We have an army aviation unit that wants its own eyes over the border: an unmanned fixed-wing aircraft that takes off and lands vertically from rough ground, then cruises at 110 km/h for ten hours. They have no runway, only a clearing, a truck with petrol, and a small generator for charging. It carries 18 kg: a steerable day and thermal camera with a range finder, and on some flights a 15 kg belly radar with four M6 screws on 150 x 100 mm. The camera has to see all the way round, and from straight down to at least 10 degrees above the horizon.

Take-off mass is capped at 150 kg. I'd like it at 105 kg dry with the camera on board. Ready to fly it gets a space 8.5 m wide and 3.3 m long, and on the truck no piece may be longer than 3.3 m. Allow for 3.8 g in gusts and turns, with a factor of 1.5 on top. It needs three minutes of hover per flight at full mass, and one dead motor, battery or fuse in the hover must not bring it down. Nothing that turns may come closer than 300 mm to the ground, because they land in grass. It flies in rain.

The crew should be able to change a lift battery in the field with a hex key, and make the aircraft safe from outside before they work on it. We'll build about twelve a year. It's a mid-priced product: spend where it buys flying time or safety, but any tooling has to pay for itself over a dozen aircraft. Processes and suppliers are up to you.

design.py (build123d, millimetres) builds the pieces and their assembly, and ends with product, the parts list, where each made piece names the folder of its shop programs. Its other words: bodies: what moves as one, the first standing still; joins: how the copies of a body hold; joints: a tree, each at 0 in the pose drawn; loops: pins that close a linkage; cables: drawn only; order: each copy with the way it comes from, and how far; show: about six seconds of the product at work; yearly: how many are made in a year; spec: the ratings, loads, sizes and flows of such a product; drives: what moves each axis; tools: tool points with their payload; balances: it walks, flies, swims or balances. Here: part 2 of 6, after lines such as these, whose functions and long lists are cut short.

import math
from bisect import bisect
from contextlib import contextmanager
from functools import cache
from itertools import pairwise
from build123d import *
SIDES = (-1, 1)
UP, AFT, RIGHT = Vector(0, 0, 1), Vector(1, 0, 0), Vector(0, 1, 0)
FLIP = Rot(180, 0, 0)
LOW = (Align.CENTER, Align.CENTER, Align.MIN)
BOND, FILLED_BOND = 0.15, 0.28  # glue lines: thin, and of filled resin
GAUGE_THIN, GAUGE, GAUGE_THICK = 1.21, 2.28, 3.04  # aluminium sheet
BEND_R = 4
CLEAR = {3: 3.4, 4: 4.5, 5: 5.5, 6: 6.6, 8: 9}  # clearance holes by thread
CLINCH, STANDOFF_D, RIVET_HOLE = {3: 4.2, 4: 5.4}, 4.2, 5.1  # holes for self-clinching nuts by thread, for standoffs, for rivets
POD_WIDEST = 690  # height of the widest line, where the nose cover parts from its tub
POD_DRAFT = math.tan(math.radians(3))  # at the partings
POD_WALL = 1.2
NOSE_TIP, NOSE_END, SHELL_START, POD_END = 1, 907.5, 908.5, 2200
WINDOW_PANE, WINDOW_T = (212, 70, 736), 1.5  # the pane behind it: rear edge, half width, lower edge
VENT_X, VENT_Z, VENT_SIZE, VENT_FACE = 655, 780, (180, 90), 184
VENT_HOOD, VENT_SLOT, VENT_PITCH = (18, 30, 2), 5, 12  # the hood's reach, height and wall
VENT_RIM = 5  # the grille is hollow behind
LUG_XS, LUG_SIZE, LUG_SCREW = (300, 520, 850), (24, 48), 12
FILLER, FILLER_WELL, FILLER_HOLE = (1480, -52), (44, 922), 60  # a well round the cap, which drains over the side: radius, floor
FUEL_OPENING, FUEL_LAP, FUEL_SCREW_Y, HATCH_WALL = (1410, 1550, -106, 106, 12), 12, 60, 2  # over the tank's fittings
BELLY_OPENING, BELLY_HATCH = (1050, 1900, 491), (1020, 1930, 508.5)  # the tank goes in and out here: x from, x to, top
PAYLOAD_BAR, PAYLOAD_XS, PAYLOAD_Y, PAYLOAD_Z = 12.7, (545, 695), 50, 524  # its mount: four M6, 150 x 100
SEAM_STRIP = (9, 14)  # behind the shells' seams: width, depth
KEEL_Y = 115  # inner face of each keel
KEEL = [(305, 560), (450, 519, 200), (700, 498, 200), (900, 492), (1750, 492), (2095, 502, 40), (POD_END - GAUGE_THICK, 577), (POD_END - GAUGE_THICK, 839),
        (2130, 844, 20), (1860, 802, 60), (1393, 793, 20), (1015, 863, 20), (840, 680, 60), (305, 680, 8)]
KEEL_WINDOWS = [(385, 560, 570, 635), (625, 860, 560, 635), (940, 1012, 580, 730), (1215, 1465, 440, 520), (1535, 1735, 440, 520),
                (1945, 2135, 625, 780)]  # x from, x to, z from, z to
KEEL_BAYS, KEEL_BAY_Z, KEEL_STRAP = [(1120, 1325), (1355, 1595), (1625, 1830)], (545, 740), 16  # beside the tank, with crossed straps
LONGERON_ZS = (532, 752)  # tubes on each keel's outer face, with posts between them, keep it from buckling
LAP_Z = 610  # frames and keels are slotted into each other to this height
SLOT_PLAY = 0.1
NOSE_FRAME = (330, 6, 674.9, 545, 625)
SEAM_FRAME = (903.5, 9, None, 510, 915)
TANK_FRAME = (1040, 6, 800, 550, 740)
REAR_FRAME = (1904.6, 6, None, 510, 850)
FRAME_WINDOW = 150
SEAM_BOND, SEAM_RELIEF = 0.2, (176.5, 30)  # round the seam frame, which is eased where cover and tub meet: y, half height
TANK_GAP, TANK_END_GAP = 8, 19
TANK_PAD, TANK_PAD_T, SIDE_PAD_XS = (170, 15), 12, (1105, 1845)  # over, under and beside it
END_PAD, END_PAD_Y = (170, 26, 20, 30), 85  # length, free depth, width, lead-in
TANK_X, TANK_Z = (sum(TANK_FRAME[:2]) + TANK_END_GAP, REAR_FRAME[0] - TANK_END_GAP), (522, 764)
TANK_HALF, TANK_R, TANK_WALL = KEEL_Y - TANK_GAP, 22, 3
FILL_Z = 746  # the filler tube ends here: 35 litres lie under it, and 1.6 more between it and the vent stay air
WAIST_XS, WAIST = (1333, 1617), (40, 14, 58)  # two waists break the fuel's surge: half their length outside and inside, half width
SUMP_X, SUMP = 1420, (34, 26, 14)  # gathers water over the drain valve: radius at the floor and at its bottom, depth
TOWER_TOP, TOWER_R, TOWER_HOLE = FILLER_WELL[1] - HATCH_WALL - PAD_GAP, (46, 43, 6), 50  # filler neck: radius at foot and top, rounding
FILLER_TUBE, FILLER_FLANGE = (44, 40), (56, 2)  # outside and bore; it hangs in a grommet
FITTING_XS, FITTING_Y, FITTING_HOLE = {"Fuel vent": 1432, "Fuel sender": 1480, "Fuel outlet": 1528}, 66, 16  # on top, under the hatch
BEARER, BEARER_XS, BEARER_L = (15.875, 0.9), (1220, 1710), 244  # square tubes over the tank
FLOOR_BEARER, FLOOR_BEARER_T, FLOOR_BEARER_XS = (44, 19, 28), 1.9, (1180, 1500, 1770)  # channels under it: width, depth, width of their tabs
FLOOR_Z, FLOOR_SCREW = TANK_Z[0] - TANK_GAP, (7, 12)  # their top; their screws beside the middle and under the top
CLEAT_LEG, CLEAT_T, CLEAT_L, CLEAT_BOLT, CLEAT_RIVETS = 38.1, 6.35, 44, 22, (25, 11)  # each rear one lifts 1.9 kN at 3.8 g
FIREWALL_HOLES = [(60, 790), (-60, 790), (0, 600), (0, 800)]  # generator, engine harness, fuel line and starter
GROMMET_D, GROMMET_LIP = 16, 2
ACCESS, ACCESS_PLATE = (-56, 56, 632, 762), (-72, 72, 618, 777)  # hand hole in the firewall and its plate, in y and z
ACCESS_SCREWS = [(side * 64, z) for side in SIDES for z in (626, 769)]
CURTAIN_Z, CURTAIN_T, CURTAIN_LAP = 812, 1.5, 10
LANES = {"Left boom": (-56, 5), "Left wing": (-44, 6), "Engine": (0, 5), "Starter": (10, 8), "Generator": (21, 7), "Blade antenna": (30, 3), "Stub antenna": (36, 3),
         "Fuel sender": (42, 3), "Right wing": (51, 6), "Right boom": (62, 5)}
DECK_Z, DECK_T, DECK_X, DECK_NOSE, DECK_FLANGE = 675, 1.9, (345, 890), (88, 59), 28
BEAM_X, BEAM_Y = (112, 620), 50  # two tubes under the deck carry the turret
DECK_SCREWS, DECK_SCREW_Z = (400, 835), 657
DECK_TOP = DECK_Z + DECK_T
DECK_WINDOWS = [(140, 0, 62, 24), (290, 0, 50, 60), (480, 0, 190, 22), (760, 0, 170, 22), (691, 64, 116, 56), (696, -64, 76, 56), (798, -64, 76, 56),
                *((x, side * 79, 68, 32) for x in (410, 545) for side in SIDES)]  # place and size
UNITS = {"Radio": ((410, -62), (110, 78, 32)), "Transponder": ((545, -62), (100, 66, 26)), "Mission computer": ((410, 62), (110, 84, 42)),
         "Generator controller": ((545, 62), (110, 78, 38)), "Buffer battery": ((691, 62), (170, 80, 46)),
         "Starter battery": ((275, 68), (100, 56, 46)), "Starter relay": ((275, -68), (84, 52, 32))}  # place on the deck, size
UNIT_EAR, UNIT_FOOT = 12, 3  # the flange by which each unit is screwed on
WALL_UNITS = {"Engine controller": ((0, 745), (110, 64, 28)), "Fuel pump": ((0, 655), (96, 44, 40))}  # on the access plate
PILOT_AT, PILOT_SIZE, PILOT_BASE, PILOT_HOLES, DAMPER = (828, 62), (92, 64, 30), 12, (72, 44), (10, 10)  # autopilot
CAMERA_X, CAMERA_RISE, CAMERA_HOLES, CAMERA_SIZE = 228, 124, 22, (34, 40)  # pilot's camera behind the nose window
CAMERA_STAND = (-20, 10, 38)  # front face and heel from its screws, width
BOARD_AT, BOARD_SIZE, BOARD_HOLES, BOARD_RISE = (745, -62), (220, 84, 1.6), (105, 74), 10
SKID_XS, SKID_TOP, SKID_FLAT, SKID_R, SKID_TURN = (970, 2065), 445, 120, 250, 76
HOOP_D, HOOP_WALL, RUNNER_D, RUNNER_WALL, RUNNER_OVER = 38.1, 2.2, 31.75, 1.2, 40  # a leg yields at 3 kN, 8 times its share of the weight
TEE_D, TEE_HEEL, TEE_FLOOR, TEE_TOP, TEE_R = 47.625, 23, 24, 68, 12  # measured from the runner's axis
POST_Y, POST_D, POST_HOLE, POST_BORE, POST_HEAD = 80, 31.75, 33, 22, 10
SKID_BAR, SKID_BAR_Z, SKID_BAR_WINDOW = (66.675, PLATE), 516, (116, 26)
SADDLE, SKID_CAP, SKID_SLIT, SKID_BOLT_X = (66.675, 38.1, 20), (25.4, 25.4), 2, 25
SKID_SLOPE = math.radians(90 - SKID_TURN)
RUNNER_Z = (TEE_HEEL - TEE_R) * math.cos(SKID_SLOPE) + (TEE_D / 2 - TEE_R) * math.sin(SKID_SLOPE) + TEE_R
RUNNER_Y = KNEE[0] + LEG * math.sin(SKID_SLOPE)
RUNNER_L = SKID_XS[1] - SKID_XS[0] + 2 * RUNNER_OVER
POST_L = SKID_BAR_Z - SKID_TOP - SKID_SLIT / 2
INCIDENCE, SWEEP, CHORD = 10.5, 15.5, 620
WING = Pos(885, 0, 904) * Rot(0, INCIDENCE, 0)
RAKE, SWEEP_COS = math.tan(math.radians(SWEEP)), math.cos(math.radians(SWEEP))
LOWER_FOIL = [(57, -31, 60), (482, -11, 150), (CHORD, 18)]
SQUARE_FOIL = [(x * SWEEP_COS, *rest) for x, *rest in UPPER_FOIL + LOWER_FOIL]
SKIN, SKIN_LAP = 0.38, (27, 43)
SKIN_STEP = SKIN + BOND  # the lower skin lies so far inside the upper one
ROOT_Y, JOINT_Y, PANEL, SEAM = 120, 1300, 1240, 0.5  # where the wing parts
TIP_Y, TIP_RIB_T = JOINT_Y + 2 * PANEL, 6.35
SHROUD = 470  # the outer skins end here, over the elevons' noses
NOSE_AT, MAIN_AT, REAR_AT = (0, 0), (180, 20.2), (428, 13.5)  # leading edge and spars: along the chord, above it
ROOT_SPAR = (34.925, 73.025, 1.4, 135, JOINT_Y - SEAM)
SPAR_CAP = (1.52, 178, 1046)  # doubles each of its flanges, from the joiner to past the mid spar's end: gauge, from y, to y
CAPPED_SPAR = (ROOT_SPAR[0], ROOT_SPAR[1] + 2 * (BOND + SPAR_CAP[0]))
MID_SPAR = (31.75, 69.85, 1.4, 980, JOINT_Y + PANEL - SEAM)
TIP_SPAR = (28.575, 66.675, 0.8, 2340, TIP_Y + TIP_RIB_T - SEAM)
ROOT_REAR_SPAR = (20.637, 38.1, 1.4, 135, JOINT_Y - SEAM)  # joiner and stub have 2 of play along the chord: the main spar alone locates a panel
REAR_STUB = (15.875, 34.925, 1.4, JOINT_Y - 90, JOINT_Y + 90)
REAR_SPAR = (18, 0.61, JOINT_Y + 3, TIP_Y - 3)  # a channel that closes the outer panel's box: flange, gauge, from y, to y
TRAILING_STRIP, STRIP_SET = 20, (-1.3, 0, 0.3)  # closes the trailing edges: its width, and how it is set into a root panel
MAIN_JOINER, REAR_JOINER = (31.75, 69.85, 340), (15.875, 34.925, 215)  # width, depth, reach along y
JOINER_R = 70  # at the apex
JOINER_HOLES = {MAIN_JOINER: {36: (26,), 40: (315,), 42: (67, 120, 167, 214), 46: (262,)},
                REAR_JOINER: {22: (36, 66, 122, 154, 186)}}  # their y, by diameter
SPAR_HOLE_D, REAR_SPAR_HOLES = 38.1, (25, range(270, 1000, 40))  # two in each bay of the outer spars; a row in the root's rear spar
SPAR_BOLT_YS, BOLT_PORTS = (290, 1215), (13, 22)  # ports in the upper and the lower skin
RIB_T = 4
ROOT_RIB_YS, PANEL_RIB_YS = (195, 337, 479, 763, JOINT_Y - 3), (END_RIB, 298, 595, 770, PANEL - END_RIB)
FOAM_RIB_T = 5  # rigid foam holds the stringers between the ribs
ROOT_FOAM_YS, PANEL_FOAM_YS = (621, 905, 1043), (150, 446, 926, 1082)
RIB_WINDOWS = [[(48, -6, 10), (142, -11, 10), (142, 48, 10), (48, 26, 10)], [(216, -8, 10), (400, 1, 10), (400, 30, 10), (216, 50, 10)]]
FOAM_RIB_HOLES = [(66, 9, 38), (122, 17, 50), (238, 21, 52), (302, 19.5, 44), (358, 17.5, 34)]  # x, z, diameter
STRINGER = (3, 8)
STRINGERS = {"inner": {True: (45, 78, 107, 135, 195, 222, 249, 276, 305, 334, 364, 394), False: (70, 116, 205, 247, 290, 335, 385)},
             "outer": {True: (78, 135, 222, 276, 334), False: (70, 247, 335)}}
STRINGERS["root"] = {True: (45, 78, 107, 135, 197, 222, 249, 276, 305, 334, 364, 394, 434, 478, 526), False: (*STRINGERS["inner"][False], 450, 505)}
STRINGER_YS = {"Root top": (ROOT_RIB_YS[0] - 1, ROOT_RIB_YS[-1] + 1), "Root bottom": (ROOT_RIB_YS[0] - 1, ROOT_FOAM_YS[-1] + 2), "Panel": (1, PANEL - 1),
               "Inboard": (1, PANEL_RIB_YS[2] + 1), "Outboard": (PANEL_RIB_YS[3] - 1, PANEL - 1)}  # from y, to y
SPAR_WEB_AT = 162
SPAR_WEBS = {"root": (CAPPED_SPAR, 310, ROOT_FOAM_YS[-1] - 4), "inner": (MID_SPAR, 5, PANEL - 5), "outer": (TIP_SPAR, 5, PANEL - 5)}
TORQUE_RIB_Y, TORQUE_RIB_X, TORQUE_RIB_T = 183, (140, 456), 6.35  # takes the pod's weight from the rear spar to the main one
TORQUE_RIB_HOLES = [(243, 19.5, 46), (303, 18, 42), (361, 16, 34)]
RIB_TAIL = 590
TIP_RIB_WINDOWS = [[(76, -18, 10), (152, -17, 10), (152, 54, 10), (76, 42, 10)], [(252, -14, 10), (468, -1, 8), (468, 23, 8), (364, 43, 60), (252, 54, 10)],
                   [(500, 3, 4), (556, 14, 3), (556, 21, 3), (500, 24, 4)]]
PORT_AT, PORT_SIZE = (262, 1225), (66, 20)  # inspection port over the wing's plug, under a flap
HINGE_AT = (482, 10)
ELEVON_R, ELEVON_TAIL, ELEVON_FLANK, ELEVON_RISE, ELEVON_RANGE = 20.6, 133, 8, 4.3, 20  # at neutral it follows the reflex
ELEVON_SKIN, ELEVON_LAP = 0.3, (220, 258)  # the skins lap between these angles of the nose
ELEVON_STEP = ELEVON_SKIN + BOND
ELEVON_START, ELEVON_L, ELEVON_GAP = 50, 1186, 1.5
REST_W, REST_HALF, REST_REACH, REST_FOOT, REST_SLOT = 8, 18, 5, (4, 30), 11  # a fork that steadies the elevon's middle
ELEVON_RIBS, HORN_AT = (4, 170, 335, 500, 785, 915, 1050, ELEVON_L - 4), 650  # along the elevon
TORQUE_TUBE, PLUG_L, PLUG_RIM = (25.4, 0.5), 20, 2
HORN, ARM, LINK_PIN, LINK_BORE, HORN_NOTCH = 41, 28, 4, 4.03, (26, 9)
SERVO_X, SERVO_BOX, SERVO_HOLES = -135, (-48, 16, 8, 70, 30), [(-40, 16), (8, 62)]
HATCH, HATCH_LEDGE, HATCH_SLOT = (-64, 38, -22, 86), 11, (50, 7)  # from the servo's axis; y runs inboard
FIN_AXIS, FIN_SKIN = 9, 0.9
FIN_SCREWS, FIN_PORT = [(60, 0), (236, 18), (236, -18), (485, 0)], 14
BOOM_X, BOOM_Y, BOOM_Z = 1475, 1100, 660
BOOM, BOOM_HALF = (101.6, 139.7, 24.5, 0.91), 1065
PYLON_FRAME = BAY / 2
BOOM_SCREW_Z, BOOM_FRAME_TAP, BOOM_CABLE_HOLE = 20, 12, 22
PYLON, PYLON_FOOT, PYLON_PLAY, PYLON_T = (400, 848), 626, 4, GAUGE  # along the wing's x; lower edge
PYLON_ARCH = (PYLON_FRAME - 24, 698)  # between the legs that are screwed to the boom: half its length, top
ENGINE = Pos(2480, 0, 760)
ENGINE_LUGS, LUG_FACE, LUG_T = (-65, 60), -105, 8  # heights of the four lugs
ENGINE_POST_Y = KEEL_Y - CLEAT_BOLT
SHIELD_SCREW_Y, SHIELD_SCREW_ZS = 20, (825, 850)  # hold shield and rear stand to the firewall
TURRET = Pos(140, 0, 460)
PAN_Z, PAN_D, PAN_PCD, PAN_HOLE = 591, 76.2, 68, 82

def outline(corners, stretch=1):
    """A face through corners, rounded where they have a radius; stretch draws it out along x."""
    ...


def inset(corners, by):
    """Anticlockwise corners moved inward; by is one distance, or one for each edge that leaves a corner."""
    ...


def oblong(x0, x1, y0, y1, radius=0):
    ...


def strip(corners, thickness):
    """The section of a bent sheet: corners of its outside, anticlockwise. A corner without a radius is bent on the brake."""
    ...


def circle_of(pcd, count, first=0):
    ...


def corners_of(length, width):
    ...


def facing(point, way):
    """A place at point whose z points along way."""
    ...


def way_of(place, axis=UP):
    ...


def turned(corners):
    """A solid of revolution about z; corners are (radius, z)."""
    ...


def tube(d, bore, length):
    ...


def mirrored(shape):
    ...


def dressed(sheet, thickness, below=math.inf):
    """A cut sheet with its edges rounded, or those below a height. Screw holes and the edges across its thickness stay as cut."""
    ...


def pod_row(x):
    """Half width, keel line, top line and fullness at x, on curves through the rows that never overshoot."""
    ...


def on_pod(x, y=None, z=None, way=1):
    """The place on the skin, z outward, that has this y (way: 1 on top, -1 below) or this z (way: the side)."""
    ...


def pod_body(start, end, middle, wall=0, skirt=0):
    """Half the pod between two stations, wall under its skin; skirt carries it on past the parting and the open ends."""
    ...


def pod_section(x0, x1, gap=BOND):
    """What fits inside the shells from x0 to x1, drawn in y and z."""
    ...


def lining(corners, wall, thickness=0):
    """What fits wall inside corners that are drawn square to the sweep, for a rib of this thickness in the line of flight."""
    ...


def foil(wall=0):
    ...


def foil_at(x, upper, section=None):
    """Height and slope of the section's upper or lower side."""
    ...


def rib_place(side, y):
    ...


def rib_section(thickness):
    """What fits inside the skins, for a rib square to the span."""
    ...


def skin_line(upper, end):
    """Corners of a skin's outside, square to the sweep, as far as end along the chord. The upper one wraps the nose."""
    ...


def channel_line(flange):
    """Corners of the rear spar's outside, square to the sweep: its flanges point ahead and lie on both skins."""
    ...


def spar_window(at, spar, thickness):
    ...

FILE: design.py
def seam_strip(start, end, way, glue=BOND):
    """Lies behind the shells' seam, on top (way 1) or in the belly, and takes the edges of both."""
    width, depth = SEAM_STRIP
    count = math.ceil((end - start) / 30)
    xs = [start + (end - start) * k / count for k in range(count + 1)]
    edge = [(x, (on_pod(x, y=width / 2, way=way) * Pos(0, 0, -POD_WALL - glue)).position) for x in xs]
    edge = [Vector(x, point.Z + (x - point.X) * (after.Z - before.Z) / (after.X - before.X))
            for (x, point), (_, before), (_, after) in zip(edge, [edge[0], *edge], [*edge[1:], edge[-1]])]
    with BuildPart() as part:
        with BuildSketch(Plane.XZ):
            with BuildLine():
                Spline(*edge)
                Spline(*(point - Vector(0, way * depth) for point in edge))
                for point in (edge[0], edge[-1]):
                    Line(point, point - Vector(0, way * depth))
            make_face()
        extrude(amount=width / 2, both=True)
    return part.part


SEAM_END = POD_END - GAUGE_THICK - BOND


@cache
def make_front_spine():
    return seam_strip(SHELL_START, FUEL_OPENING[0], 1)


@cache
def make_rear_spine():
    return seam_strip(FUEL_OPENING[1], SEAM_END, 1)


@cache
def make_front_keelson():
    return seam_strip(SHELL_START, BELLY_OPENING[0], -1)


@cache
def make_rear_keelson():
    return seam_strip(BELLY_OPENING[1], SEAM_END, -1, FILLED_BOND)


def window_body(wall, skirt=0):
    return pod_body(NOSE_TIP, WINDOW_PANE[0] + 10, 90, POD_WALL + BOND + wall, skirt)


@cache
def make_nose_window():
    """A pane of smoked acrylic, bonded behind the cover's opening with neutral silicone."""
    rear, half, low = WINDOW_PANE
    with BuildPart() as part:
        add(window_body(0))
        add(window_body(WINDOW_T, 6), mode=Mode.SUBTRACT)
        with Locations((0, 0, low)):
            Box(2 * rear, 2 * half, 300, align=LOW, mode=Mode.INTERSECT)
    return part.part


@cache
def make_right_vent():
    """A grille over the avionics' air holes, under a rain hood that is open below."""
    length, height = VENT_SIZE
    reach, rise, wall = VENT_HOOD
    eaves = VENT_Z + height / 2 - rise - 1
    with BuildPart() as part:
        with BuildSketch(Plane.XZ.offset(-VENT_FACE)):
            with Locations((VENT_X, VENT_Z)):
                RectangleRounded(length, height, 6)
            with Locations((VENT_X, VENT_Z - VENT_PITCH)):
                with GridLocations(1, VENT_PITCH, 1, 4):
                    SlotOverall(length - 24, VENT_SLOT, mode=Mode.SUBTRACT)
        extrude(amount=20)
        with BuildSketch(Plane.XZ.offset(wall - VENT_FACE)):
            with Locations((VENT_X, VENT_Z)):
                RectangleRounded(length - 2 * VENT_RIM, height - 2 * VENT_RIM, 3)
        extrude(amount=20, mode=Mode.SUBTRACT)
        with BuildSketch(Plane.YZ.offset(VENT_X)):
            add(outline([(VENT_FACE - 1, eaves), (VENT_FACE + reach, eaves, 1), (VENT_FACE - 1, eaves + rise)]))
        extrude(amount=length / 2 - 8, both=True)
        with BuildSketch(Plane.YZ.offset(VENT_X)):
            add(outline([(VENT_FACE, eaves), (VENT_FACE + reach - 2 * wall, eaves), (VENT_FACE, eaves + rise - 4 * wall)]))
        extrude(amount=length / 2 - 8 - wall, both=True, mode=Mode.SUBTRACT)
        add(Pos(0, BOND, 0) * pod_body(NOSE_TIP, NOSE_END, 90), mode=Mode.SUBTRACT)
    return part.part


@cache
def make_left_vent():
    return mirrored(make_right_vent())


@cache
def make_cover_lug():
    """Kinked like the pod's side: its foot is bonded to the tub, and the cover is screwed to its head."""
    width, leg, kink = LUG_SIZE[0], LUG_SIZE[1] / 2, 2 * math.atan(POD_DRAFT)
    with BuildPart() as part:
        with BuildSketch(Plane.YZ):
            add(strip([(leg - LUG_SCREW, 0), (-LUG_SCREW, 0), (-LUG_SCREW - leg * math.cos(kink), -leg * math.sin(kink))], GAUGE_THICK))
        extrude(amount=width / 2, both=True)
        fillet([edge for edge in part.edges() if edge.length < 2 * GAUGE_THICK and abs(edge.center().Y + LUG_SCREW) > leg - 1], 5)
        Hole(CLINCH[4] / 2)
    return part.part


@cache
def make_pitot_mast():
    """Its foot is bonded to the cover; the probe is bonded in its head, with both hoses already on it."""
    with BuildPart() as part:
        with BuildSketch():
            Ellipse(42, 11)
        with BuildSketch(Plane.XY.offset(24)):
            with Locations((-8, 0)):
                Ellipse(28, 7)
        loft()
        with Locations(PITOT_HEAD):
            Cylinder(8, PITOT_HEAD_L, align=LOW)
            Sphere(8)
        with BuildLine() as way:
            FilletPolyline((0, 0, -1), PITOT_KNEE, (PITOT_HEAD * Pos(0, 0, PITOT_HEAD_L)).position, radius=PITOT_BEND)
        with BuildSketch(Plane.XY.offset(-1)):
            Circle(PITOT_WAY / 2)
        sweep(path=way.wire(), mode=Mode.SUBTRACT)
        with Locations(PITOT_HEAD * Pos(0, 0, PITOT_HEAD_L)):
            Hole(4.1, PITOT_SEAT)
    return part.part


PITOT_HEAD, PITOT_HEAD_L = Pos(14, 0, 22) * Rot(0, -82, 0), 62
PITOT_SEAT, PITOT_WAY, PITOT_BEND, PITOT_HOSE, PITOT_NIPPLE = 24, 7, 14, 3, 6  # the probe's seat, and the passage for its two hoses
PITOT_KNEE = (PITOT_HEAD * Pos(0, 0, PITOT_HEAD.position.X / -way_of(PITOT_HEAD).X)).position


def keel_slots(top):
    return [oblong(side * (KEEL_Y + GAUGE / 2) - GAUGE / 2 - SLOT_PLAY, side * (KEEL_Y + GAUGE / 2) + GAUGE / 2 + SLOT_PLAY, 400, top) for side in SIDES]


def seam_notches(x, thickness):
    half, depth = SEAM_STRIP[0] / 2 + SLOT_PLAY, SEAM_STRIP[1] + POD_WALL + 1
    low, high = zip(*(pod_row(at)[1:3] for at in (x, x + thickness)))
    return [oblong(-half, half, 400, max(low) + depth), oblong(-half, half, min(high) - depth, 1000)]


def pod_frame(frame, gap=BOND, notches=()):
    x, thickness, top, low, high = frame
    with BuildPart() as part:
        with BuildSketch(Plane.YZ.offset(x)):
            add(pod_section(x, x + thickness, gap))
            if top:
                add(oblong(-200, 200, top, 1000), mode=Mode.SUBTRACT)
            add([*keel_slots(LAP_Z), *notches, oblong(-FRAME_WINDOW / 2, FRAME_WINDOW / 2, low, high, 35)], mode=Mode.SUBTRACT)
        extrude(amount=thickness, dir=AFT)
    return part.part


@cache
def make_nose_frame():
    half = BEARER[0] / 2 + 0.3
    return pod_frame(NOSE_FRAME, notches=[oblong(side * BEAM_Y - half, side * BEAM_Y + half, DECK_Z - BEARER[0] - SLOT_PLAY, 1000) for side in SIDES])


@cache
def make_seam_frame():
    y, half = SEAM_RELIEF
    eased = [oblong(side * y, side * (y + 10), POD_WIDEST - half, POD_WIDEST + half) for side in SIDES]
    return pod_frame(SEAM_FRAME, SEAM_BOND, [*seam_notches(*SEAM_FRAME[:2]), *eased])


@cache
def make_tank_frame():
    return pod_frame(TANK_FRAME, notches=seam_notches(*TANK_FRAME[:2])[:1])


@cache
def make_rear_frame():
    return pod_frame(REAR_FRAME, notches=seam_notches(*REAR_FRAME[:2]))


@cache
def make_bay_curtain():
    """Closes the seam frame's window, and keeps the fuel bay's air from the avionics and their switches."""
    half = FRAME_WINDOW / 2 + CURTAIN_LAP
    with BuildPart() as part:
        with BuildSketch(Plane.YZ.offset(sum(SEAM_FRAME[:2]) + BOND)):
            add(oblong(-half, half, SEAM_FRAME[3] - CURTAIN_LAP, SEAM_FRAME[4] + CURTAIN_LAP, 45))
            for y, d in LANES.values():
                with Locations((y, CURTAIN_Z)):
                    Circle(d / 2 + 0.2, mode=Mode.SUBTRACT)
        extrude(amount=CURTAIN_T)
    return part.part


def cleat_places(side):
    """Main joiner, rear joiner, and the two at the firewall. A cleat's z points at what it carries, its y along the keel's face."""
    under = [WING * Pos(at[0] + RAKE * ENGINE_POST_Y, side * KEEL_Y, at[1] - joiner[1] / 2) for at, joiner in ((MAIN_AT, MAIN_JOINER), (REAR_AT, REAR_JOINER))]
    behind = [Pos(POD_END - GAUGE_THICK, side * KEEL_Y, ENGINE.position.Z + z) * Rot(0, 90, 0) for z in ENGINE_LUGS]
    return [place * Rot(0, 0, side * 90) for place in under + behind]


CLEAT_HOLES = {CLEAR[6]: [Pos(-CLEAT_BOLT, 0, 0)], RIVET_HOLE: [facing((0, k * CLEAT_RIVETS[1], -CLEAT_RIVETS[0]), AFT) for k in SIDES]}
BEARER_PLACES = [Pos(x, 0, TANK_Z[1] + TANK_GAP + BEARER[0] / 2) for x in BEARER_XS]
FLOOR_SCREWS = [(x + k * FLOOR_SCREW[0], FLOOR_Z - FLOOR_SCREW[1]) for x in FLOOR_BEARER_XS for k in SIDES]


@cache
def make_cleat():
    with BuildPart() as part:
        with BuildSketch(Plane.XZ):
            Polygon((0, 0), (-CLEAT_LEG, 0), (-CLEAT_LEG, -CLEAT_T), (-CLEAT_T, -CLEAT_T), (-CLEAT_T, -CLEAT_LEG), (0, -CLEAT_LEG), align=None)
        extrude(amount=CLEAT_L / 2, both=True)
        for d, places in CLEAT_HOLES.items():
            with Locations(*places):
                Hole(d / 2, 2 * CLEAT_T)
    return part.part


def braced_window(start, end):
    """Four triangles between two crossed straps."""
    low, high = KEEL_BAY_Z
    corners, middle = [(start, low), (end, low), (end, high), (start, high)], ((start + end) / 2, (low + high) / 2)
    return [outline([(x, z, 8) for x, z in inset([a, b, middle], [0, KEEL_STRAP / 2, KEEL_STRAP / 2])]) for a, b in zip(corners, corners[1:] + corners[:1])]


@cache
def make_keel():
    """One of the two webs that tie wing, skids, tank, deck and firewall together."""
    rivets = [(cleat * hole).position for cleat in cleat_places(1) for hole in CLEAT_HOLES[RIVET_HOLE]]
    with BuildPart() as part:
        with BuildSketch(Plane.XZ):
            add(outline(KEEL))
            add([oblong(*window, 30) for window in KEEL_WINDOWS], mode=Mode.SUBTRACT)
            add([window for bay in KEEL_BAYS for window in braced_window(*bay)], mode=Mode.SUBTRACT)
            add([oblong(x - SLOT_PLAY, x + t + SLOT_PLAY, LAP_Z, 1000) for x, t, *_ in (NOSE_FRAME, SEAM_FRAME, TANK_FRAME, REAR_FRAME)], mode=Mode.SUBTRACT)
            with Locations(*((place.position.X, place.position.Z) for place in BEARER_PLACES)):
                Rectangle(BEARER[0] + 2 * SLOT_PLAY, BEARER[0] + 2 * SLOT_PLAY, mode=Mode.SUBTRACT)
            with Locations(*((x, SKID_BAR_Z + SKID_BAR[1] / 2) for x in SKID_XS)):
                Rectangle(SKID_BAR[0] + 2 * SLOT_PLAY, SKID_BAR[1] + 2 * SLOT_PLAY, mode=Mode.SUBTRACT)
            with Locations(*((x, PAYLOAD_Z + PAYLOAD_BAR / 2) for x in PAYLOAD_XS)):
                Rectangle(PAYLOAD_BAR + 2 * SLOT_PLAY, PAYLOAD_BAR + 2 * SLOT_PLAY, mode=Mode.SUBTRACT)
            with Locations(*((point.X, point.Z) for point in rivets)):
                Circle(RIVET_HOLE / 2, mode=Mode.SUBTRACT)
            with Locations(*((x, DECK_SCREW_Z) for x in DECK_SCREWS)):
                Circle(CLEAR[4] / 2, mode=Mode.SUBTRACT)
            with Locations(*FLOOR_SCREWS):
                Circle(CLINCH[4] / 2, mode=Mode.SUBTRACT)
        extrude(amount=GAUGE / 2, both=True)
    return part.part


def square_tube(length):
    with BuildPart() as part:
        with BuildSketch(Plane.XZ):
            Rectangle(BEARER[0], BEARER[0])
            offset(amount=-BEARER[1], mode=Mode.SUBTRACT)
        extrude(amount=length / 2, both=True)
    return part.part


@cache
def make_bearer():
    return square_tube(BEARER_L)


@cache
def make_floor_bearer():
    """Screwed between the keels from below, once the tank is in."""
    width, depth, tab = FLOOR_BEARER
    with BuildPart() as part:
        for plane, half, reach in ((Plane.XZ, width / 2, DECK_HALF - 2 * BEND_R), (Plane.YZ, DECK_HALF, tab / 2)):
            with BuildSketch(plane):
                add(strip([(half, -depth), (half, 0), (-half, 0), (-half, -depth)], FLOOR_BEARER_T))
            extrude(amount=reach, both=True)
        with Locations(*(facing((k * FLOOR_SCREW[0], 0, -FLOOR_SCREW[1]), RIGHT) for k in SIDES)):
            Hole(CLEAR[4] / 2)
    return part.part


@cache
def make_turret_beam():
    return square_tube(BEAM_X[1] - BEAM_X[0])


LONGERON_X = (sum(TANK_FRAME[:2]) + BOND, REAR_FRAME[0] - BOND)
KEEL_POST_L = LONGERON_ZS[1] - LONGERON_ZS[0] - BEARER[0] - 2 * BOND


@cache
def make_longeron():
    return square_tube(LONGERON_X[1] - LONGERON_X[0])


@cache
def make_keel_post():
    return square_tube(KEEL_POST_L)


@cache
def make_payload_bar():
    with BuildPart() as part:
        Box(PAYLOAD_BAR, BEARER_L, PAYLOAD_BAR, align=LOW)
        with GridLocations(1, 2 * PAYLOAD_Y, 1, 2):
            Hole(6 / 2)
    return part.part


def foam_pad(size, thickness):
    with BuildPart() as part:
        with BuildSketch():
            RectangleRounded(*size, 4)
        extrude(amount=thickness)
    return part.part


@cache
def make_tank_pad():
    return foam_pad(TANK_PAD, TANK_PAD_T)


@cache
def make_end_pad():
    """x points up and y at the tank, which slides in over its slope."""
    length, depth, width, lead = END_PAD
    with BuildPart() as part:
        with BuildSketch():
            add(outline([(-length / 2, 0), (length / 2, 0), (length / 2, depth, 4), (lead - length / 2, depth, 20), (-length / 2, depth / 2)]))
        extrude(amount=width / 2, both=True)
    return part.part


def unit_screws(size):
    return [(k * (size[0] / 2 - UNIT_EAR / 2), 0) for k in SIDES]


SHIELD_SPOTS = [(side * SHIELD_SCREW_Y, z) for side in SIDES for z in SHIELD_SCREW_ZS]


def cut_firewall():
    with BuildPart() as part:
        with BuildSketch(Plane.YZ.offset(POD_END - GAUGE_THICK)):
            add(pod_section(POD_END - GAUGE_THICK, POD_END))
            with Locations(*((side * ENGINE_POST_Y, ENGINE.position.Z + z) for side in SIDES for z in ENGINE_LUGS)):
                Circle(CLEAR[6] / 2, mode=Mode.SUBTRACT)
            with Locations(*FIREWALL_HOLES):
                Circle(GROMMET_D / 2, mode=Mode.SUBTRACT)
            add(oblong(*ACCESS, 12), mode=Mode.SUBTRACT)
            with Locations(*ACCESS_SCREWS, *SHIELD_SPOTS):
                Circle(CLINCH[4] / 2, mode=Mode.SUBTRACT)
        extrude(amount=GAUGE_THICK, dir=AFT)
    return part.part


@cache
def make_firewall():
    return dressed(cut_firewall(), GAUGE_THICK)


WALL_SCREWS = [(y + along, z) for (y, z), size in WALL_UNITS.values() for along, _ in unit_screws(size)]


@cache
def make_access_plate():
    """Carries the engine's controller and the pump, and opens the bay with the tank's outlet."""
    with BuildPart() as part:
        with BuildSketch(Plane.YZ.offset(POD_END)):
            add(oblong(*ACCESS_PLATE, 8))
            for d, spots in ((CLEAR[4], ACCESS_SCREWS), (CLINCH[4], WALL_SCREWS)):
                with Locations(*spots):
                    Circle(d / 2, mode=Mode.SUBTRACT)
        extrude(amount=GAUGE, dir=AFT)
    return part.part


DECK_HALF = KEEL_Y - 0.05
DECK_TONGUE = [(*DECK_NOSE, 30), (180, DECK_NOSE[1], 30), (220, 98, 20), (DECK_X[0], 98)]  # carries the turret and the starter's supply
DECK_PLAN = [*((x, -y, *radius) for x, y, *radius in DECK_TONGUE), *DECK_TONGUE[::-1]]
PAN_SCREWS = [(TURRET.position.X + x, y) for x, y in circle_of(PAN_PCD, 4, 45)]
CAMERA_SCREWS = [(CAMERA_X, k * CAMERA_HOLES / 2) for k in SIDES]
PILOT_SCREWS = [(PILOT_AT[0] + x, PILOT_AT[1] + y) for x, y in corners_of(*PILOT_HOLES)]
BOARD_SPOTS = [(i * BOARD_HOLES[0], k * BOARD_HOLES[1] / 2) for i in (-1, 0, 1) for k in SIDES]
BOARD_SCREWS = [(BOARD_AT[0] + x, BOARD_AT[1] + y) for x, y in BOARD_SPOTS]
UNIT_SCREWS = [(x + along, y) for (x, y), size in UNITS.values() for along, _ in unit_screws(size)]
DECK_HOLES = [(CLEAR[4], PAN_SCREWS), (CLINCH[4], CAMERA_SCREWS + UNIT_SCREWS), (CLINCH[3], PILOT_SCREWS), (STANDOFF_D, BOARD_SCREWS)]


@cache
def make_deck():
    """The avionics tray: a channel between the keels. All that it carries is screwed on from above."""
    foot = DECK_TOP - DECK_FLANGE
    with BuildPart() as part:
        with BuildSketch(Plane.YZ.offset(DECK_X[0])):
            add(strip([(DECK_HALF, foot), (DECK_HALF, DECK_TOP), (-DECK_HALF, DECK_TOP), (-DECK_HALF, foot)], DECK_T))
        extrude(amount=DECK_X[1] - DECK_X[0], dir=AFT)
        extrude(Pos(0, 0, DECK_Z) * outline(DECK_PLAN), DECK_T, UP)
        with BuildSketch(Plane.XY.offset(DECK_Z)):
            for x, y, length, width in DECK_WINDOWS:
                with Locations((x, y)):
                    RectangleRounded(length, width, 10)
            for d, spots in DECK_HOLES:
                with Locations(*spots):
                    Circle(d / 2)
        extrude(amount=DECK_T, mode=Mode.SUBTRACT)
        with Locations(*(facing((x, 0, DECK_SCREW_Z), RIGHT) for x in DECK_SCREWS)):
            Hole(CLINCH[4] / 2)
    return part.part


CAMERA_SEAT = Pos(CAMERA_STAND[0], 0, CAMERA_RISE) * Rot(0, -90, 0)  # on the stand; z looks ahead
CAMERA_SPOTS = [(0, k * CAMERA_HOLES / 2) for k in SIDES]


@cache
def make_camera_stand():
    front, heel, width = CAMERA_STAND
    with BuildPart() as part:
        with BuildSketch(Plane.XZ):
            add(strip([(front, CAMERA_RISE + width / 2), (front, 0), (heel, 0)], GAUGE_THICK))
        extrude(amount=width / 2, both=True)
        with Locations(*CAMERA_SPOTS):
            Hole(CLEAR[4] / 2, 2 * GAUGE_THICK)
        with Locations(*(CAMERA_SEAT * Pos(*spot) for spot in CAMERA_SPOTS)):
            Hole(CLEAR[3] / 2, 2 * GAUGE_THICK)
    return part.part


@cache
def make_power_board():
    with BuildPart() as part:
        with BuildSketch():
            RectangleRounded(*BOARD_SIZE[:2], 3)
            with Locations(*BOARD_SPOTS):
                Circle(3.2 / 2, mode=Mode.SUBTRACT)
        extrude(amount=BOARD_SIZE[2])
    return part.part

def tank_body(wall):
    mouth, root, half = WAIST
    waist = [(-mouth, -TANK_HALF, TANK_R + 2), (-root, -half, 12), (root, -half, 12), (mouth, -TANK_HALF, TANK_R + 2)]
    left = [(TANK_X[0], -TANK_HALF, TANK_R + 2), *((at + x, y, radius) for at in WAIST_XS for x, y, radius in waist), (TANK_X[1], -TANK_HALF, TANK_R + 2)]
    with BuildPart() as part:
        with BuildSketch(Plane.XY.offset(TANK_Z[0] + wall)):
            add(outline(inset([*left, *((x, -y, radius) for x, y, radius in left[::-1])], wall)))
        extrude(amount=TANK_Z[1] - TANK_Z[0] - 2 * wall)
        fillet(part.edges().filter_by(Axis.Z, reverse=True), TANK_R - wall)
        foot, top = TANK_R, TOWER_TOP - wall
        with Locations((*FILLER, 0)):
            add(turned([(0, TANK_Z[1] - foot), (TOWER_R[0] - wall, TANK_Z[1] - foot), (TOWER_R[1] - wall, top, TOWER_R[2] - wall), (0, top)]))
        fillet([edge for edge in part.edges(Select.NEW) if edge.center().Z < TANK_Z[1] + 1], 5 + wall)
        rim, base, depth = SUMP
        inward = wall * math.tan(math.atan2(depth, rim - base) / 2)
        with Locations((SUMP_X, 0, TANK_Z[0] + wall)):
            add(turned([(0, -depth), (base - inward, -depth, 8 - wall), (2 * rim - base - inward, depth), (0, depth)]))
        fillet(part.edges(Select.NEW), 5 + wall)
    return part.part


FITTINGS = {name: Pos(x, FITTING_Y, TANK_Z[1]) for name, x in FITTING_XS.items()}
DRAIN_VALVE_PLACE = Pos(SUMP_X, 0, TANK_Z[0] - SUMP[2]) * FLIP
TANK_HOLES = {TOWER_HOLE: [Pos(*FILLER, TOWER_TOP)], FITTING_HOLE: [*FITTINGS.values(), DRAIN_VALVE_PLACE]}
FILLER_MOUTH = TOWER_TOP + GROMMET_LIP + FILLER_FLANGE[1]


@cache
def make_tank():
    with BuildPart() as part:
        add(tank_body(0))
        add(tank_body(TANK_WALL), mode=Mode.SUBTRACT)
        for d, places in TANK_HOLES.items():
            with Locations(*places):
                Hole(d / 2, 2 * TANK_WALL)
    return part.part


@cache
def make_filler_tube():
    """Once the fuel covers its end, the air above is shut in behind the vent's valve, and the tank takes no more."""
    (outside, bore), (flange, thickness), end = FILLER_TUBE, FILLER_FLANGE, FILL_Z - FILLER_MOUTH
    return turned([(bore / 2, end), (outside / 2 - 1, end), (outside / 2, end + 4), (outside / 2, -thickness), (flange / 2, -thickness), (flange / 2, 0), (bore / 2, 0)])


# ---- Skids
@cache
def make_skid_bar():
    with BuildPart() as part:
        with BuildSketch():
            Rectangle(SKID_BAR[0], BEARER_L)
            SlotOverall(*SKID_BAR_WINDOW, rotation=90, mode=Mode.SUBTRACT)
        extrude(amount=SKID_BAR[1])
        with GridLocations(1, 2 * POST_Y, 1, 2):
            Hole(8 / 2)
    return part.part


@cache
def make_skid_post():
    """Stands between the hoop, which lies in its saddle, and the skid bar."""
    with BuildPart() as part:
        Box(*SADDLE, align=LOW)
        Cylinder(POST_D / 2, POST_L, align=LOW)
        with Locations(FLIP):
            CounterBoreHole(CLEAR[8] / 2, POST_BORE / 2, POST_L - POST_HEAD)
        with GridLocations(2 * SKID_BOLT_X, 1, 2, 1):
            Hole(6 / 2)
        with Locations(facing((0, 0, -SKID_SLIT / 2), RIGHT)):
            Hole(HOOP_D / 2)
    return part.part


@cache
def make_skid_cap():
    with BuildPart() as part:
        Box(SADDLE[0], *SKID_CAP, align=LOW)
        with GridLocations(2 * SKID_BOLT_X, 1, 2, 1):
            Hole(CLEAR[6] / 2)
        with Locations(facing((0, 0, -SKID_SLIT / 2), RIGHT)):
            Hole(HOOP_D / 2)
    return part.part


@cache
def make_hoop():
    """Drawn about the middle of its top."""
    corner = SKID_FLAT + SKID_R * math.tan(math.radians(SKID_TURN / 2))
    foot = (RUNNER_Y - TEE_FLOOR * math.sin(SKID_SLOPE), RUNNER_Z + TEE_FLOOR * math.cos(SKID_SLOPE) - SKID_TOP)
    with BuildPart() as part:
        with BuildLine(Plane.YZ) as path:
            FilletPolyline((-foot[0], foot[1]), (-corner, 0), (corner, 0), foot, radius=SKID_R)
        with BuildSketch(Plane(origin=path.wire() @ 0, z_dir=path.wire() % 0)):
            Circle(HOOP_D / 2)
            Circle(HOOP_D / 2 - HOOP_WALL, mode=Mode.SUBTRACT)
        sweep(path=path.wire())
    return part.part


TEE = [(0, -TEE_HEEL), (TEE_D / 2, -TEE_HEEL, TEE_R), (TEE_D / 2, TEE_TOP - 10), (21, TEE_TOP), (19.6, TEE_TOP), (19.1, TEE_TOP - 0.5), (19.1, TEE_FLOOR), (0, TEE_FLOOR)]
TEE_BORE = RUNNER_D + 0.25


@cache
def make_skid_tee():
    with BuildPart() as part:
        add(turned(TEE))
        with Locations(facing((0, 0, 0), AFT)):
            Hole(TEE_BORE / 2)
    return part.part


@cache
def make_runner():
    return tube(RUNNER_D, RUNNER_D - 2 * RUNNER_WALL, RUNNER_L)


# ---- Wing
def on_plan(at, y, start):
    return RAKE * (y - start) + at, y - start


def root_cutouts(upper):
    """What is cut out of a right root skin, seen from above."""
    ports = [Pos(*on_plan(MAIN_AT[0], y, ROOT_Y)) * Face(Wire.make_circle(BOLT_PORTS[not upper] / 2)) for y in SPAR_BOLT_YS]
    if upper:
        return [*ports, Pos(*on_plan(*PORT_AT, ROOT_Y)) * oblong(-PORT_SIZE[0] / 2, PORT_SIZE[0] / 2, -PORT_SIZE[1] / 2, PORT_SIZE[1] / 2, 9)]
    half, shift = BOOM[0] / 2 + PYLON_T + 0.6, RAKE * ROOT_Y
    return [*ports, oblong(PYLON[0] - PYLON_PLAY - shift, PYLON[1] + PYLON_PLAY - shift, BOOM_Y - ROOT_Y - half, BOOM_Y - ROOT_Y + half, 3.5)]


HINGE_LINE = Pos(HINGE_AT[0], 0, HINGE_AT[1]) * Rot(0, 0, -SWEEP)  # in a right panel, from its inboard end
BELLY_Z, BELLY_SLOPE = foil_at(HINGE_AT[0] + SERVO_X / SWEEP_COS, False)
BELLY_TILT = math.degrees(math.atan(BELLY_SLOPE / SWEEP_COS))
HATCH_TOP = Pos(SERVO_X, 0, BELLY_Z - HINGE_AT[1]) * Rot(0, -BELLY_TILT, 0) * Pos(0, 0, SKIN_STEP + SKIN)  # from the hinge at the horn


def panel_cutouts(upper):
    if upper:
        return []
    horn = Pos(HINGE_AT[0], 0) * Rot(0, 0, -SWEEP) * Pos(0, ELEVON_START + HORN_AT)
    return [horn * Pos(SERVO_X, 0) * oblong(HATCH[0] - 0.6, HATCH[1] + 0.6, -HATCH[3] - 0.6, -HATCH[2] + 0.6, 6),
            horn * oblong(-HORN_NOTCH[0], 0, -HORN_NOTCH[1] / 2, HORN_NOTCH[1] / 2, 4)]


def wing_skin(upper, length, cutouts, end):
    """Drawn square to the sweep, as it is rolled; its ends and cutouts are given in the line of flight."""
    plan = outline([on_plan(x, y, 0) for x, y in ((-10, SEAM), (CHORD + 10, SEAM), (CHORD + 10, length - SEAM), (-10, length - SEAM))])
    with BuildPart() as part:
        with BuildSketch(Plane.XZ.offset(CHORD)):
            add(strip(skin_line(upper, end), SKIN))
        extrude(amount=length + 2 * CHORD, dir=RIGHT)
        extrude(Rot(0, 0, SWEEP) * plan, 100, both=True, mode=Mode.INTERSECT)
        for cutout in cutouts:
            extrude(Rot(0, 0, SWEEP) * cutout, 100, both=True, mode=Mode.SUBTRACT)
    return part.part


def root_skin(upper):
    return wing_skin(upper, JOINT_Y - ROOT_Y, root_cutouts(upper), CHORD)


def panel_skin(upper):
    return wing_skin(upper, PANEL, panel_cutouts(upper), SHROUD)


@cache
def make_right_root_top():
    return dressed(root_skin(True), SKIN)


@cache
def make_right_root_bottom():
    return dressed(root_skin(False), SKIN)


@cache
def make_right_panel_top():
    return dressed(panel_skin(True), SKIN)


@cache
def make_right_panel_bottom():
    return dressed(panel_skin(False), SKIN)


@cache
def make_left_root_top():
    return mirrored(make_right_root_top())


@cache
def make_left_root_bottom():
    return mirrored(make_right_root_bottom())


@cache
def make_left_panel_top():
    return mirrored(make_right_panel_top())


@cache
def make_left_panel_bottom():
    return mirrored(make_right_panel_bottom())


def spar_bolts(spar):
    """Along the spar, from its inboard end."""
    return [(y - spar[3]) / SWEEP_COS for y in SPAR_BOLT_YS if spar[3] < y < spar[4]]


def rib_ys(part):
    """Where the ribs of the root panel or of one outer panel stand."""
    plywood, foam = (ROOT_RIB_YS, ROOT_FOAM_YS) if part == "root" else (PANEL_RIB_YS, PANEL_FOAM_YS)
    return sorted([*((y, RIB_T) for y in plywood), *((y, FOAM_RIB_T) for y in foam)])


def spar_holes(spar):
    """Their diameter, and their places on the spar's rear face. The mid spar keeps its webs whole near both of its joints."""
    bays = [*pairwise(y for y, _ in rib_ys("inner"))]
    start, bays = {MID_SPAR: (JOINT_Y, bays[2:6]), TIP_SPAR: (JOINT_Y + PANEL, bays[1:])}.get(spar, (0, []))
    d, ys = REAR_SPAR_HOLES if spar == ROOT_REAR_SPAR else (SPAR_HOLE_D, [start + a + (b - a) * share for a, b in bays for share in (0.27, 0.73)])
    return d, [facing((spar[0] / 2, (y - spar[3]) / SWEEP_COS, 0), AFT) for y in ys]


def box_spar(spar, bolts=()):
    """Along y, with both ends mitred to the line of flight. Turned over, it serves the left wing."""
    width, depth, wall, start, end = spar
    length, (d, holes) = (end - start) / SWEEP_COS, spar_holes(spar)
    with BuildPart() as part:
        with BuildSketch(Plane.XZ.offset(width)):
            Rectangle(width, depth)
            Rectangle(width - 2 * wall, depth - 2 * wall, mode=Mode.SUBTRACT)
        extrude(amount=length + 2 * width, dir=RIGHT)
        ends = [(-width, -RAKE * width), (width, RAKE * width), (width, length + RAKE * width), (-width, length - RAKE * width)]
        extrude(outline(ends), depth, both=True, mode=Mode.INTERSECT)
        for along in bolts:
            with Locations((0, along, 0)):
                Hole(CLEAR[6] / 2, depth)
        for place in holes:
            with Locations(place):
                Hole(d / 2, width + 1)
    return part.part


@cache
def make_root_spar():
    return box_spar(ROOT_SPAR, spar_bolts(ROOT_SPAR))


@cache
def make_spar_cap():
    """Along y, with both ends cut to the line of flight. It is bonded over its whole face with toughened epoxy."""
    (gauge, start, end), half = SPAR_CAP, ROOT_SPAR[0] / 2
    length = (end - start) / SWEEP_COS
    with BuildPart() as part:
        with BuildSketch():
            Polygon((-half, -RAKE * half), (half, RAKE * half), (half, length + RAKE * half), (-half, length - RAKE * half), align=None)
            with Locations((0, (SPAR_BOLT_YS[0] - start) / SWEEP_COS)):
                Circle(CLEAR[6] / 2, mode=Mode.SUBTRACT)
        extrude(amount=gauge / 2, both=True)
    return part.part


@cache
def make_mid_spar():
    return box_spar(MID_SPAR, spar_bolts(MID_SPAR))


@cache
def make_tip_spar():
    return box_spar(TIP_SPAR)


@cache
def make_root_rear_spar():
    return box_spar(ROOT_REAR_SPAR)


@cache
def make_rear_spar():
    """Along y. Its ends are square, so that it serves both wings."""
    flange, gauge, start, end = REAR_SPAR
    with BuildPart() as part:
        with BuildSketch(Plane.XZ):
            with Locations((-REAR_AT[0] * SWEEP_COS, -REAR_AT[1])):
                add(strip(channel_line(flange), gauge))
        extrude(amount=(end - start) / SWEEP_COS / 2, both=True)
    return part.part


@cache
def make_rear_stub():
    return box_spar(REAR_STUB)


def joiner_plan(joiner, nose):
    """A V that follows both spars; nose is the radius that leads its ends in."""
    width, _, reach = joiner
    half, tip = width / 2 / SWEEP_COS, Vector(RAKE * reach, reach)
    across = Vector(1, -RAKE).normalized() * width / 2
    right = [(*tuple(tip + across)[:2], nose), (*tuple(tip - across)[:2], nose)]
    return outline([(half, 0, JOINER_R - width / 2), *right, (-half, 0, JOINER_R + width / 2), *((x, -y, r) for x, y, r in right[::-1])])


def joiner_bolts(*ys):
    return [(RAKE * y, side * y) for side in SIDES for y in ys]


def joiner_windows(joiner):
    return {d: [Pos(RAKE * y, side * y, 0) * Rot(0, 0, -side * SWEEP) * Rot(0, -90, 0) * Pos(0, 0, joiner[0] / 2) for side in SIDES for y in ys]
            for d, ys in JOINER_HOLES[joiner].items()}


def spar_joiner(joiner, plan, bolts):
    with BuildPart() as part:
        extrude(plan, joiner[1] / 2, both=True)
        with Locations(*bolts):
            Hole(CLEAR[6] / 2)
        for d, places in joiner_windows(joiner).items():
            with Locations(*places):
                Hole(d / 2, joiner[0] + 4)
    return part.part


MAIN_JOINER_PLAN = joiner_plan(MAIN_JOINER, 5)


@cache
def make_main_joiner():
    return spar_joiner(MAIN_JOINER, MAIN_JOINER_PLAN, joiner_bolts(ENGINE_POST_Y, SPAR_BOLT_YS[0]))


@cache
def make_rear_joiner():
    return spar_joiner(REAR_JOINER, joiner_plan(REAR_JOINER, 0.5), joiner_bolts(ENGINE_POST_Y))


@cache
def skin_place(at, upper):
    """On the glue line inside a skin, square to the sweep; z points out of the wing."""
    height, slope = foil_at(at, upper, outline(SQUARE_FOIL))
    return Pos(at, 0, height) * Rot(0, 180 * (not upper) - math.degrees(math.atan(slope)), 0) * Pos(0, 0, -SKIN_STEP * (1 if upper else 2))


def notch(place, width, depth, thickness):
    """In a rib's edge, for a strip that lies under place and crosses the rib at the sweep."""
    corners = [(place * Pos(x, 0, z)).position for x, z in ((-width / 2, -depth), (width / 2, -depth), (width / 2, depth), (-width / 2, depth))]
    return lining([(point.X, point.Z) for point in corners], -SLOT_PLAY, -thickness)


def stringer_length(kind):
    start, end = STRINGER_YS[kind]
    return (end - start) / SWEEP_COS


def stringer(kind):
    """Along y, under z = 0."""
    with BuildPart() as part:
        with BuildSketch(Plane.XZ):
            Rectangle(*STRINGER, align=(Align.CENTER, Align.MAX))
        extrude(amount=stringer_length(kind) / 2, both=True)
    return part.part


@cache
def make_root_top_stringer():
    return stringer("Root top")


@cache
def make_root_bottom_stringer():
    return stringer("Root bottom")


@cache
def make_panel_stringer():
    return stringer("Panel")


@cache
def make_inboard_stringer():
    return stringer("Inboard")


@cache
def make_outboard_stringer():
    return stringer("Outboard")


def web_height(part):
    """The spar lies midway between the skins here, so one web serves above and below it."""
    room = min(abs(skin_place(SPAR_WEB_AT, upper).position.Z - MAIN_AT[1]) for upper in (True, False))
    return round(room - SPAR_WEBS[part][0][1] / 2 - BOND, 1)


def web_place(part, upper):
    """The web's foot on the spar, square to the sweep."""
    return Pos(SPAR_WEB_AT, 0, MAIN_AT[1]) * Rot(0, 180 * (not upper), 0) * Pos(0, 0, SPAR_WEBS[part][0][1] / 2 + BOND)


def spar_web(which):
    """Along y from its inboard end, notched from below for the ribs."""
    (_, start, end), height = SPAR_WEBS[which], web_height(which)
    with BuildPart() as part:
        with BuildSketch(Plane.YZ):
            Rectangle((end - start) / SWEEP_COS, height, align=Align.MIN)
            for y, thickness in rib_ys(which):
                with Locations(((y - start) / SWEEP_COS, 0)):
                    Rectangle(thickness / SWEEP_COS + RIB_T * RAKE + 2 * SLOT_PLAY, height, mode=Mode.SUBTRACT)
        extrude(amount=RIB_T / 2, both=True)
    return part.part


@cache
def make_root_spar_web():
    return spar_web("root")


@cache
def make_inner_spar_web():
    return spar_web("inner")


@cache
def make_outer_spar_web():
    return spar_web("outer")


def wing_rib(thickness, which, cutouts, holes=(), spar=None):
    height = web_height(which)
    with BuildPart() as part:
        with BuildSketch(Plane.XZ):
            add(rib_section(thickness))
            add([spar_window(MAIN_AT, spar or SPAR_WEBS[which][0], thickness), *cutouts], mode=Mode.SUBTRACT)
            for upper, row in STRINGERS[which].items():
                add([notch(skin_place(at, upper), *STRINGER, thickness) for at in row], mode=Mode.SUBTRACT)
                add(notch(web_place(which, upper) * Pos(0, 0, height), RIB_T, height / 2, thickness), mode=Mode.SUBTRACT)
            for x, z, d in holes:
                with Locations((x, z)):
                    Circle(d / 2, mode=Mode.SUBTRACT)
        extrude(amount=thickness / 2, both=True)
    return part.part


def root_tail(thickness):
    """What a rib of the root panel leaves to the rear spar and the trailing strip."""
    return [spar_window(REAR_AT, ROOT_REAR_SPAR, thickness), oblong(RIB_TAIL, CHORD + 10, -100, 100)]


def panel_tail(thickness):
    """What a rib of the outer panel leaves to the rear spar, in whose channel it ends."""
    flange, gauge, *_ = REAR_SPAR
    inside = lining([(*corner, BEND_R + gauge) for corner in channel_line(2 * flange)], gauge + BOND, thickness)
    return [oblong(channel_line(flange)[0][0] / SWEEP_COS - thickness / 2, CHORD + 10, -100, 100) - inside]


@cache
def make_root_rib():
    """Ends the root panel, where the spar has no caps."""
    return wing_rib(RIB_T, "root", [*root_tail(RIB_T), *map(outline, RIB_WINDOWS)], spar=ROOT_SPAR)


@cache
def make_sleeve_rib():
    """Slides over the root spar and its caps."""
    return wing_rib(RIB_T, "root", [*root_tail(RIB_T), *map(outline, RIB_WINDOWS)])


@cache
def make_joint_rib():
    return wing_rib(RIB_T, "inner", [*panel_tail(RIB_T), *map(outline, RIB_WINDOWS), spar_window(REAR_AT, REAR_STUB, RIB_T)])


@cache
def make_mid_rib():
    return wing_rib(RIB_T, "inner", [*panel_tail(RIB_T), *map(outline, RIB_WINDOWS)])


@cache
def make_outer_rib():
    x, z = FIN_SCREWS[2]  # the tip of this screw reaches past the window's edge
    return wing_rib(RIB_T, "outer", [*panel_tail(RIB_T), *map(outline, RIB_WINDOWS)], [(x + 1.5, FIN_AXIS + z, 9)])


@cache
def make_root_foam_rib():
    return wing_rib(FOAM_RIB_T, "root", root_tail(FOAM_RIB_T), FOAM_RIB_HOLES)


@cache
def make_mid_foam_rib():
    return wing_rib(FOAM_RIB_T, "inner", panel_tail(FOAM_RIB_T), FOAM_RIB_HOLES)


@cache
def make_outer_foam_rib():
    return wing_rib(FOAM_RIB_T, "outer", panel_tail(FOAM_RIB_T), FOAM_RIB_HOLES)


@cache
def make_torque_rib():
    with BuildPart() as part:
        with BuildSketch(Plane.XZ):
            add(rib_section(TORQUE_RIB_T) & oblong(*TORQUE_RIB_X, -100, 100))
            add([spar_window(MAIN_AT, CAPPED_SPAR, TORQUE_RIB_T), spar_window(REAR_AT, ROOT_REAR_SPAR, TORQUE_RIB_T)], mode=Mode.SUBTRACT)
            for x, z, d in TORQUE_RIB_HOLES:
                with Locations((x, z)):
                    Circle(d / 2, mode=Mode.SUBTRACT)
        extrude(amount=TORQUE_RIB_T / 2, both=True)
    return part.part


PYLON_YS = [BOOM_Y + k * (BOOM[0] / 2 + PYLON_T / 2 + 0.05) for k in SIDES]


def pylon_plate(y):
    """A rib that reaches down to the boom's side."""
    def in_rib(x, z):
        point = (rib_place(1, y).inverse() * Pos(x, y, z)).position
        return point.X, point.Z

    rise, level = math.tan(math.radians(INCIDENCE)), in_rib(BOOM_X, PYLON_FOOT)
    front, rear = (x - RAKE * y for x in PYLON)
    half, top = PYLON_ARCH
    arch = [(*in_rib(BOOM_X + x, z), radius) for x, z, radius in ((-half, PYLON_FOOT, 12), (-half, top, 40), (half, top, 40), (half, PYLON_FOOT, 12))]
    with BuildPart() as part:
        with BuildSketch(Plane.XZ):
            add(rib_section(PYLON_T))
            add(outline([(front, REAR_AT[1]), (front, level[1] + rise * (front - level[0]), 12), *arch, (rear, level[1] + rise * (rear - level[0]), 12), (rear, REAR_AT[1])]))
            add([spar_window(MAIN_AT, ROOT_SPAR, PYLON_T), *root_tail(PYLON_T), *map(outline, RIB_WINDOWS)], mode=Mode.SUBTRACT)
            add([notch(skin_place(at, True), *STRINGER, PYLON_T) for at in STRINGERS["root"][True]], mode=Mode.SUBTRACT)
            with Locations(*(in_rib(BOOM_X + x, BOOM_Z + z) for x, z in corners_of(2 * PYLON_FRAME, 2 * BOOM_SCREW_Z))):
                Circle(CLEAR[5] / 2, mode=Mode.SUBTRACT)
        extrude(amount=PYLON_T / 2, both=True)
    return part.part


@cache
def make_inner_pylon_plate():
    return dressed(pylon_plate(PYLON_YS[0]), PYLON_T, below=LOWER_FOIL[0][1])


@cache
def make_outer_pylon_plate():
    return dressed(pylon_plate(PYLON_YS[1]), PYLON_T, below=LOWER_FOIL[0][1])


TIP_RIB_TAPS = [facing((x, -TIP_RIB_T / 2, FIN_AXIS + z), -RIGHT) for x, z in FIN_SCREWS]


def cut_tip_rib():
    with BuildPart() as part:
        with BuildSketch(Plane.XZ):
            add(foil())
            add([spar_window(MAIN_AT, TIP_SPAR, TIP_RIB_T), *map(outline, TIP_RIB_WINDOWS)], mode=Mode.SUBTRACT)
        extrude(amount=TIP_RIB_T / 2, both=True)
        with Locations(*TIP_RIB_TAPS):
            Hole(6 / 2)
    return part.part


@cache
def make_tip_rib():
    return dressed(cut_tip_rib(), TIP_RIB_T)


@cache
def make_port_flap():
    with BuildPart() as part:
        with BuildSketch():
            RectangleRounded(PORT_SIZE[0] + 12, PORT_SIZE[1] + 12, 14)
        extrude(amount=1.5)
    return part.part


# ---- Elevons: y along the hinge, from the elevon's middle
def elevon_flank(x, wall):
    """Half the elevon's thickness at x behind its hinge."""
    slope = math.radians(ELEVON_FLANK)
    return (ELEVON_R - wall - x * math.sin(slope)) / math.cos(slope)


def elevon_line(upper):
    """Corners of a skin's outside. The upper one wraps the nose, and laps over the lower one."""
    wall = 0 if upper else ELEVON_STEP
    radius, tail = ELEVON_R - wall, elevon_flank(ELEVON_TAIL, wall)

    def on_nose(turn, half=0):
        return tuple(Vector(radius / math.cos(math.radians(half)), 0).rotate(Axis.Z, turn))[:2]

    if upper:
        half = (ELEVON_LAP[1] - 90 + ELEVON_FLANK) / 4
        return [(ELEVON_TAIL, tail), *((*on_nose(ELEVON_LAP[1] - k * half, half), radius) for k in (3, 1)), on_nose(ELEVON_LAP[1])]
    half = (270 + ELEVON_FLANK - ELEVON_LAP[0]) / 2
    return [on_nose(ELEVON_LAP[0]), (*on_nose(ELEVON_LAP[0] + half, half), radius), (ELEVON_TAIL, -tail)]


def elevon_core(start, end, radius=0):
    """Corners of what fits between the skins from start to end, about its own middle."""
    return [(x, k * elevon_flank(x, 1.5 * ELEVON_STEP), r) for x, k, r in ((end, 1, 0), (start, 1, radius), (start, -1, radius), (end, -1, 0))]


HORN_SLOT = (41, 22, 4.4)  # from so many degrees ahead of the hinge's plumb line to so far behind it, width
STRIP_SECTION = elevon_core(ELEVON_TAIL - TRAILING_STRIP, ELEVON_TAIL)


def rest_slot():
    return oblong(-ELEVON_R - 8, REST_REACH, -REST_SLOT / 2, REST_SLOT / 2, 2)


def horn_slots():
    """Two, so that one skin serves both wings."""
    ahead, behind, _ = HORN_SLOT
    side = outline([(0, 0), (-2 * ELEVON_R * math.tan(math.radians(ahead)), -2 * ELEVON_R), (behind, -2 * ELEVON_R), (behind, 0)])
    return [Plane.XZ.offset(k * (HORN_AT - ELEVON_L / 2)) * side for k in SIDES]


def elevon_skin(upper):
    with BuildPart() as part:
        with BuildSketch(Plane.XZ):
            add(strip(elevon_line(upper), ELEVON_SKIN))
        extrude(amount=ELEVON_L / 2, both=True)
        extrude(rest_slot(), 2 * ELEVON_R, both=True, mode=Mode.SUBTRACT)
        for slot in horn_slots():
            extrude(slot, HORN_SLOT[2] / 2, both=True, mode=Mode.SUBTRACT)
    return part.part


@cache
def make_elevon_top():
    return dressed(elevon_skin(True), ELEVON_SKIN)


@cache
def make_elevon_bottom():
    return dressed(elevon_skin(False), ELEVON_SKIN)


@cache
def make_trailing_strip():
    with BuildPart() as part:
        with BuildSketch(Plane.XZ):
            add(outline(STRIP_SECTION))
        extrude(amount=ELEVON_L / 2, both=True)
    return part.part


def elevon_rib(thickness, horn):
    nose = ELEVON_R - 1.5 * ELEVON_STEP
    with BuildPart() as part:
        with BuildSketch(Plane.XZ):
            with Locations((0, ELEVON_STEP / 2)):
                add(outline(elevon_core(-nose, ELEVON_TAIL - TRAILING_STRIP - BOND, nose)))
            if horn:
                with Locations(Rot(0, 0, -ELEVON_RISE)):
                    add(outline([(-12, -12), (-4.4, -HORN - 5.5, 5), (3.8, -HORN - 5.5, 5), (17, -12)]))
                    with Locations((0, -HORN)):
                        Circle(LINK_BORE / 2, mode=Mode.SUBTRACT)
            Circle(TORQUE_TUBE[0] / 2 + SLOT_PLAY, mode=Mode.SUBTRACT)
        extrude(amount=thickness / 2, both=True)
    return part.part


@cache
def make_elevon_rib():
    return elevon_rib(RIB_T, False)


@cache
def make_horn():
    return elevon_rib(GAUGE_THICK, True)


@cache
def make_torque_tube():
    return tube(TORQUE_TUBE[0], TORQUE_TUBE[0] - 2 * TORQUE_TUBE[1], ELEVON_L - 2 * PLUG_RIM)


PLUG_R = TORQUE_TUBE[0] / 2 - TORQUE_TUBE[1] - 0.05
HINGE_PLUG = [(3, 0), (3, -PLUG_L), (PLUG_R - 0.5, -PLUG_L), (PLUG_R, 0.5 - PLUG_L), (PLUG_R, -PLUG_RIM), (TORQUE_TUBE[0] / 2, -PLUG_RIM), (TORQUE_TUBE[0] / 2, 0)]
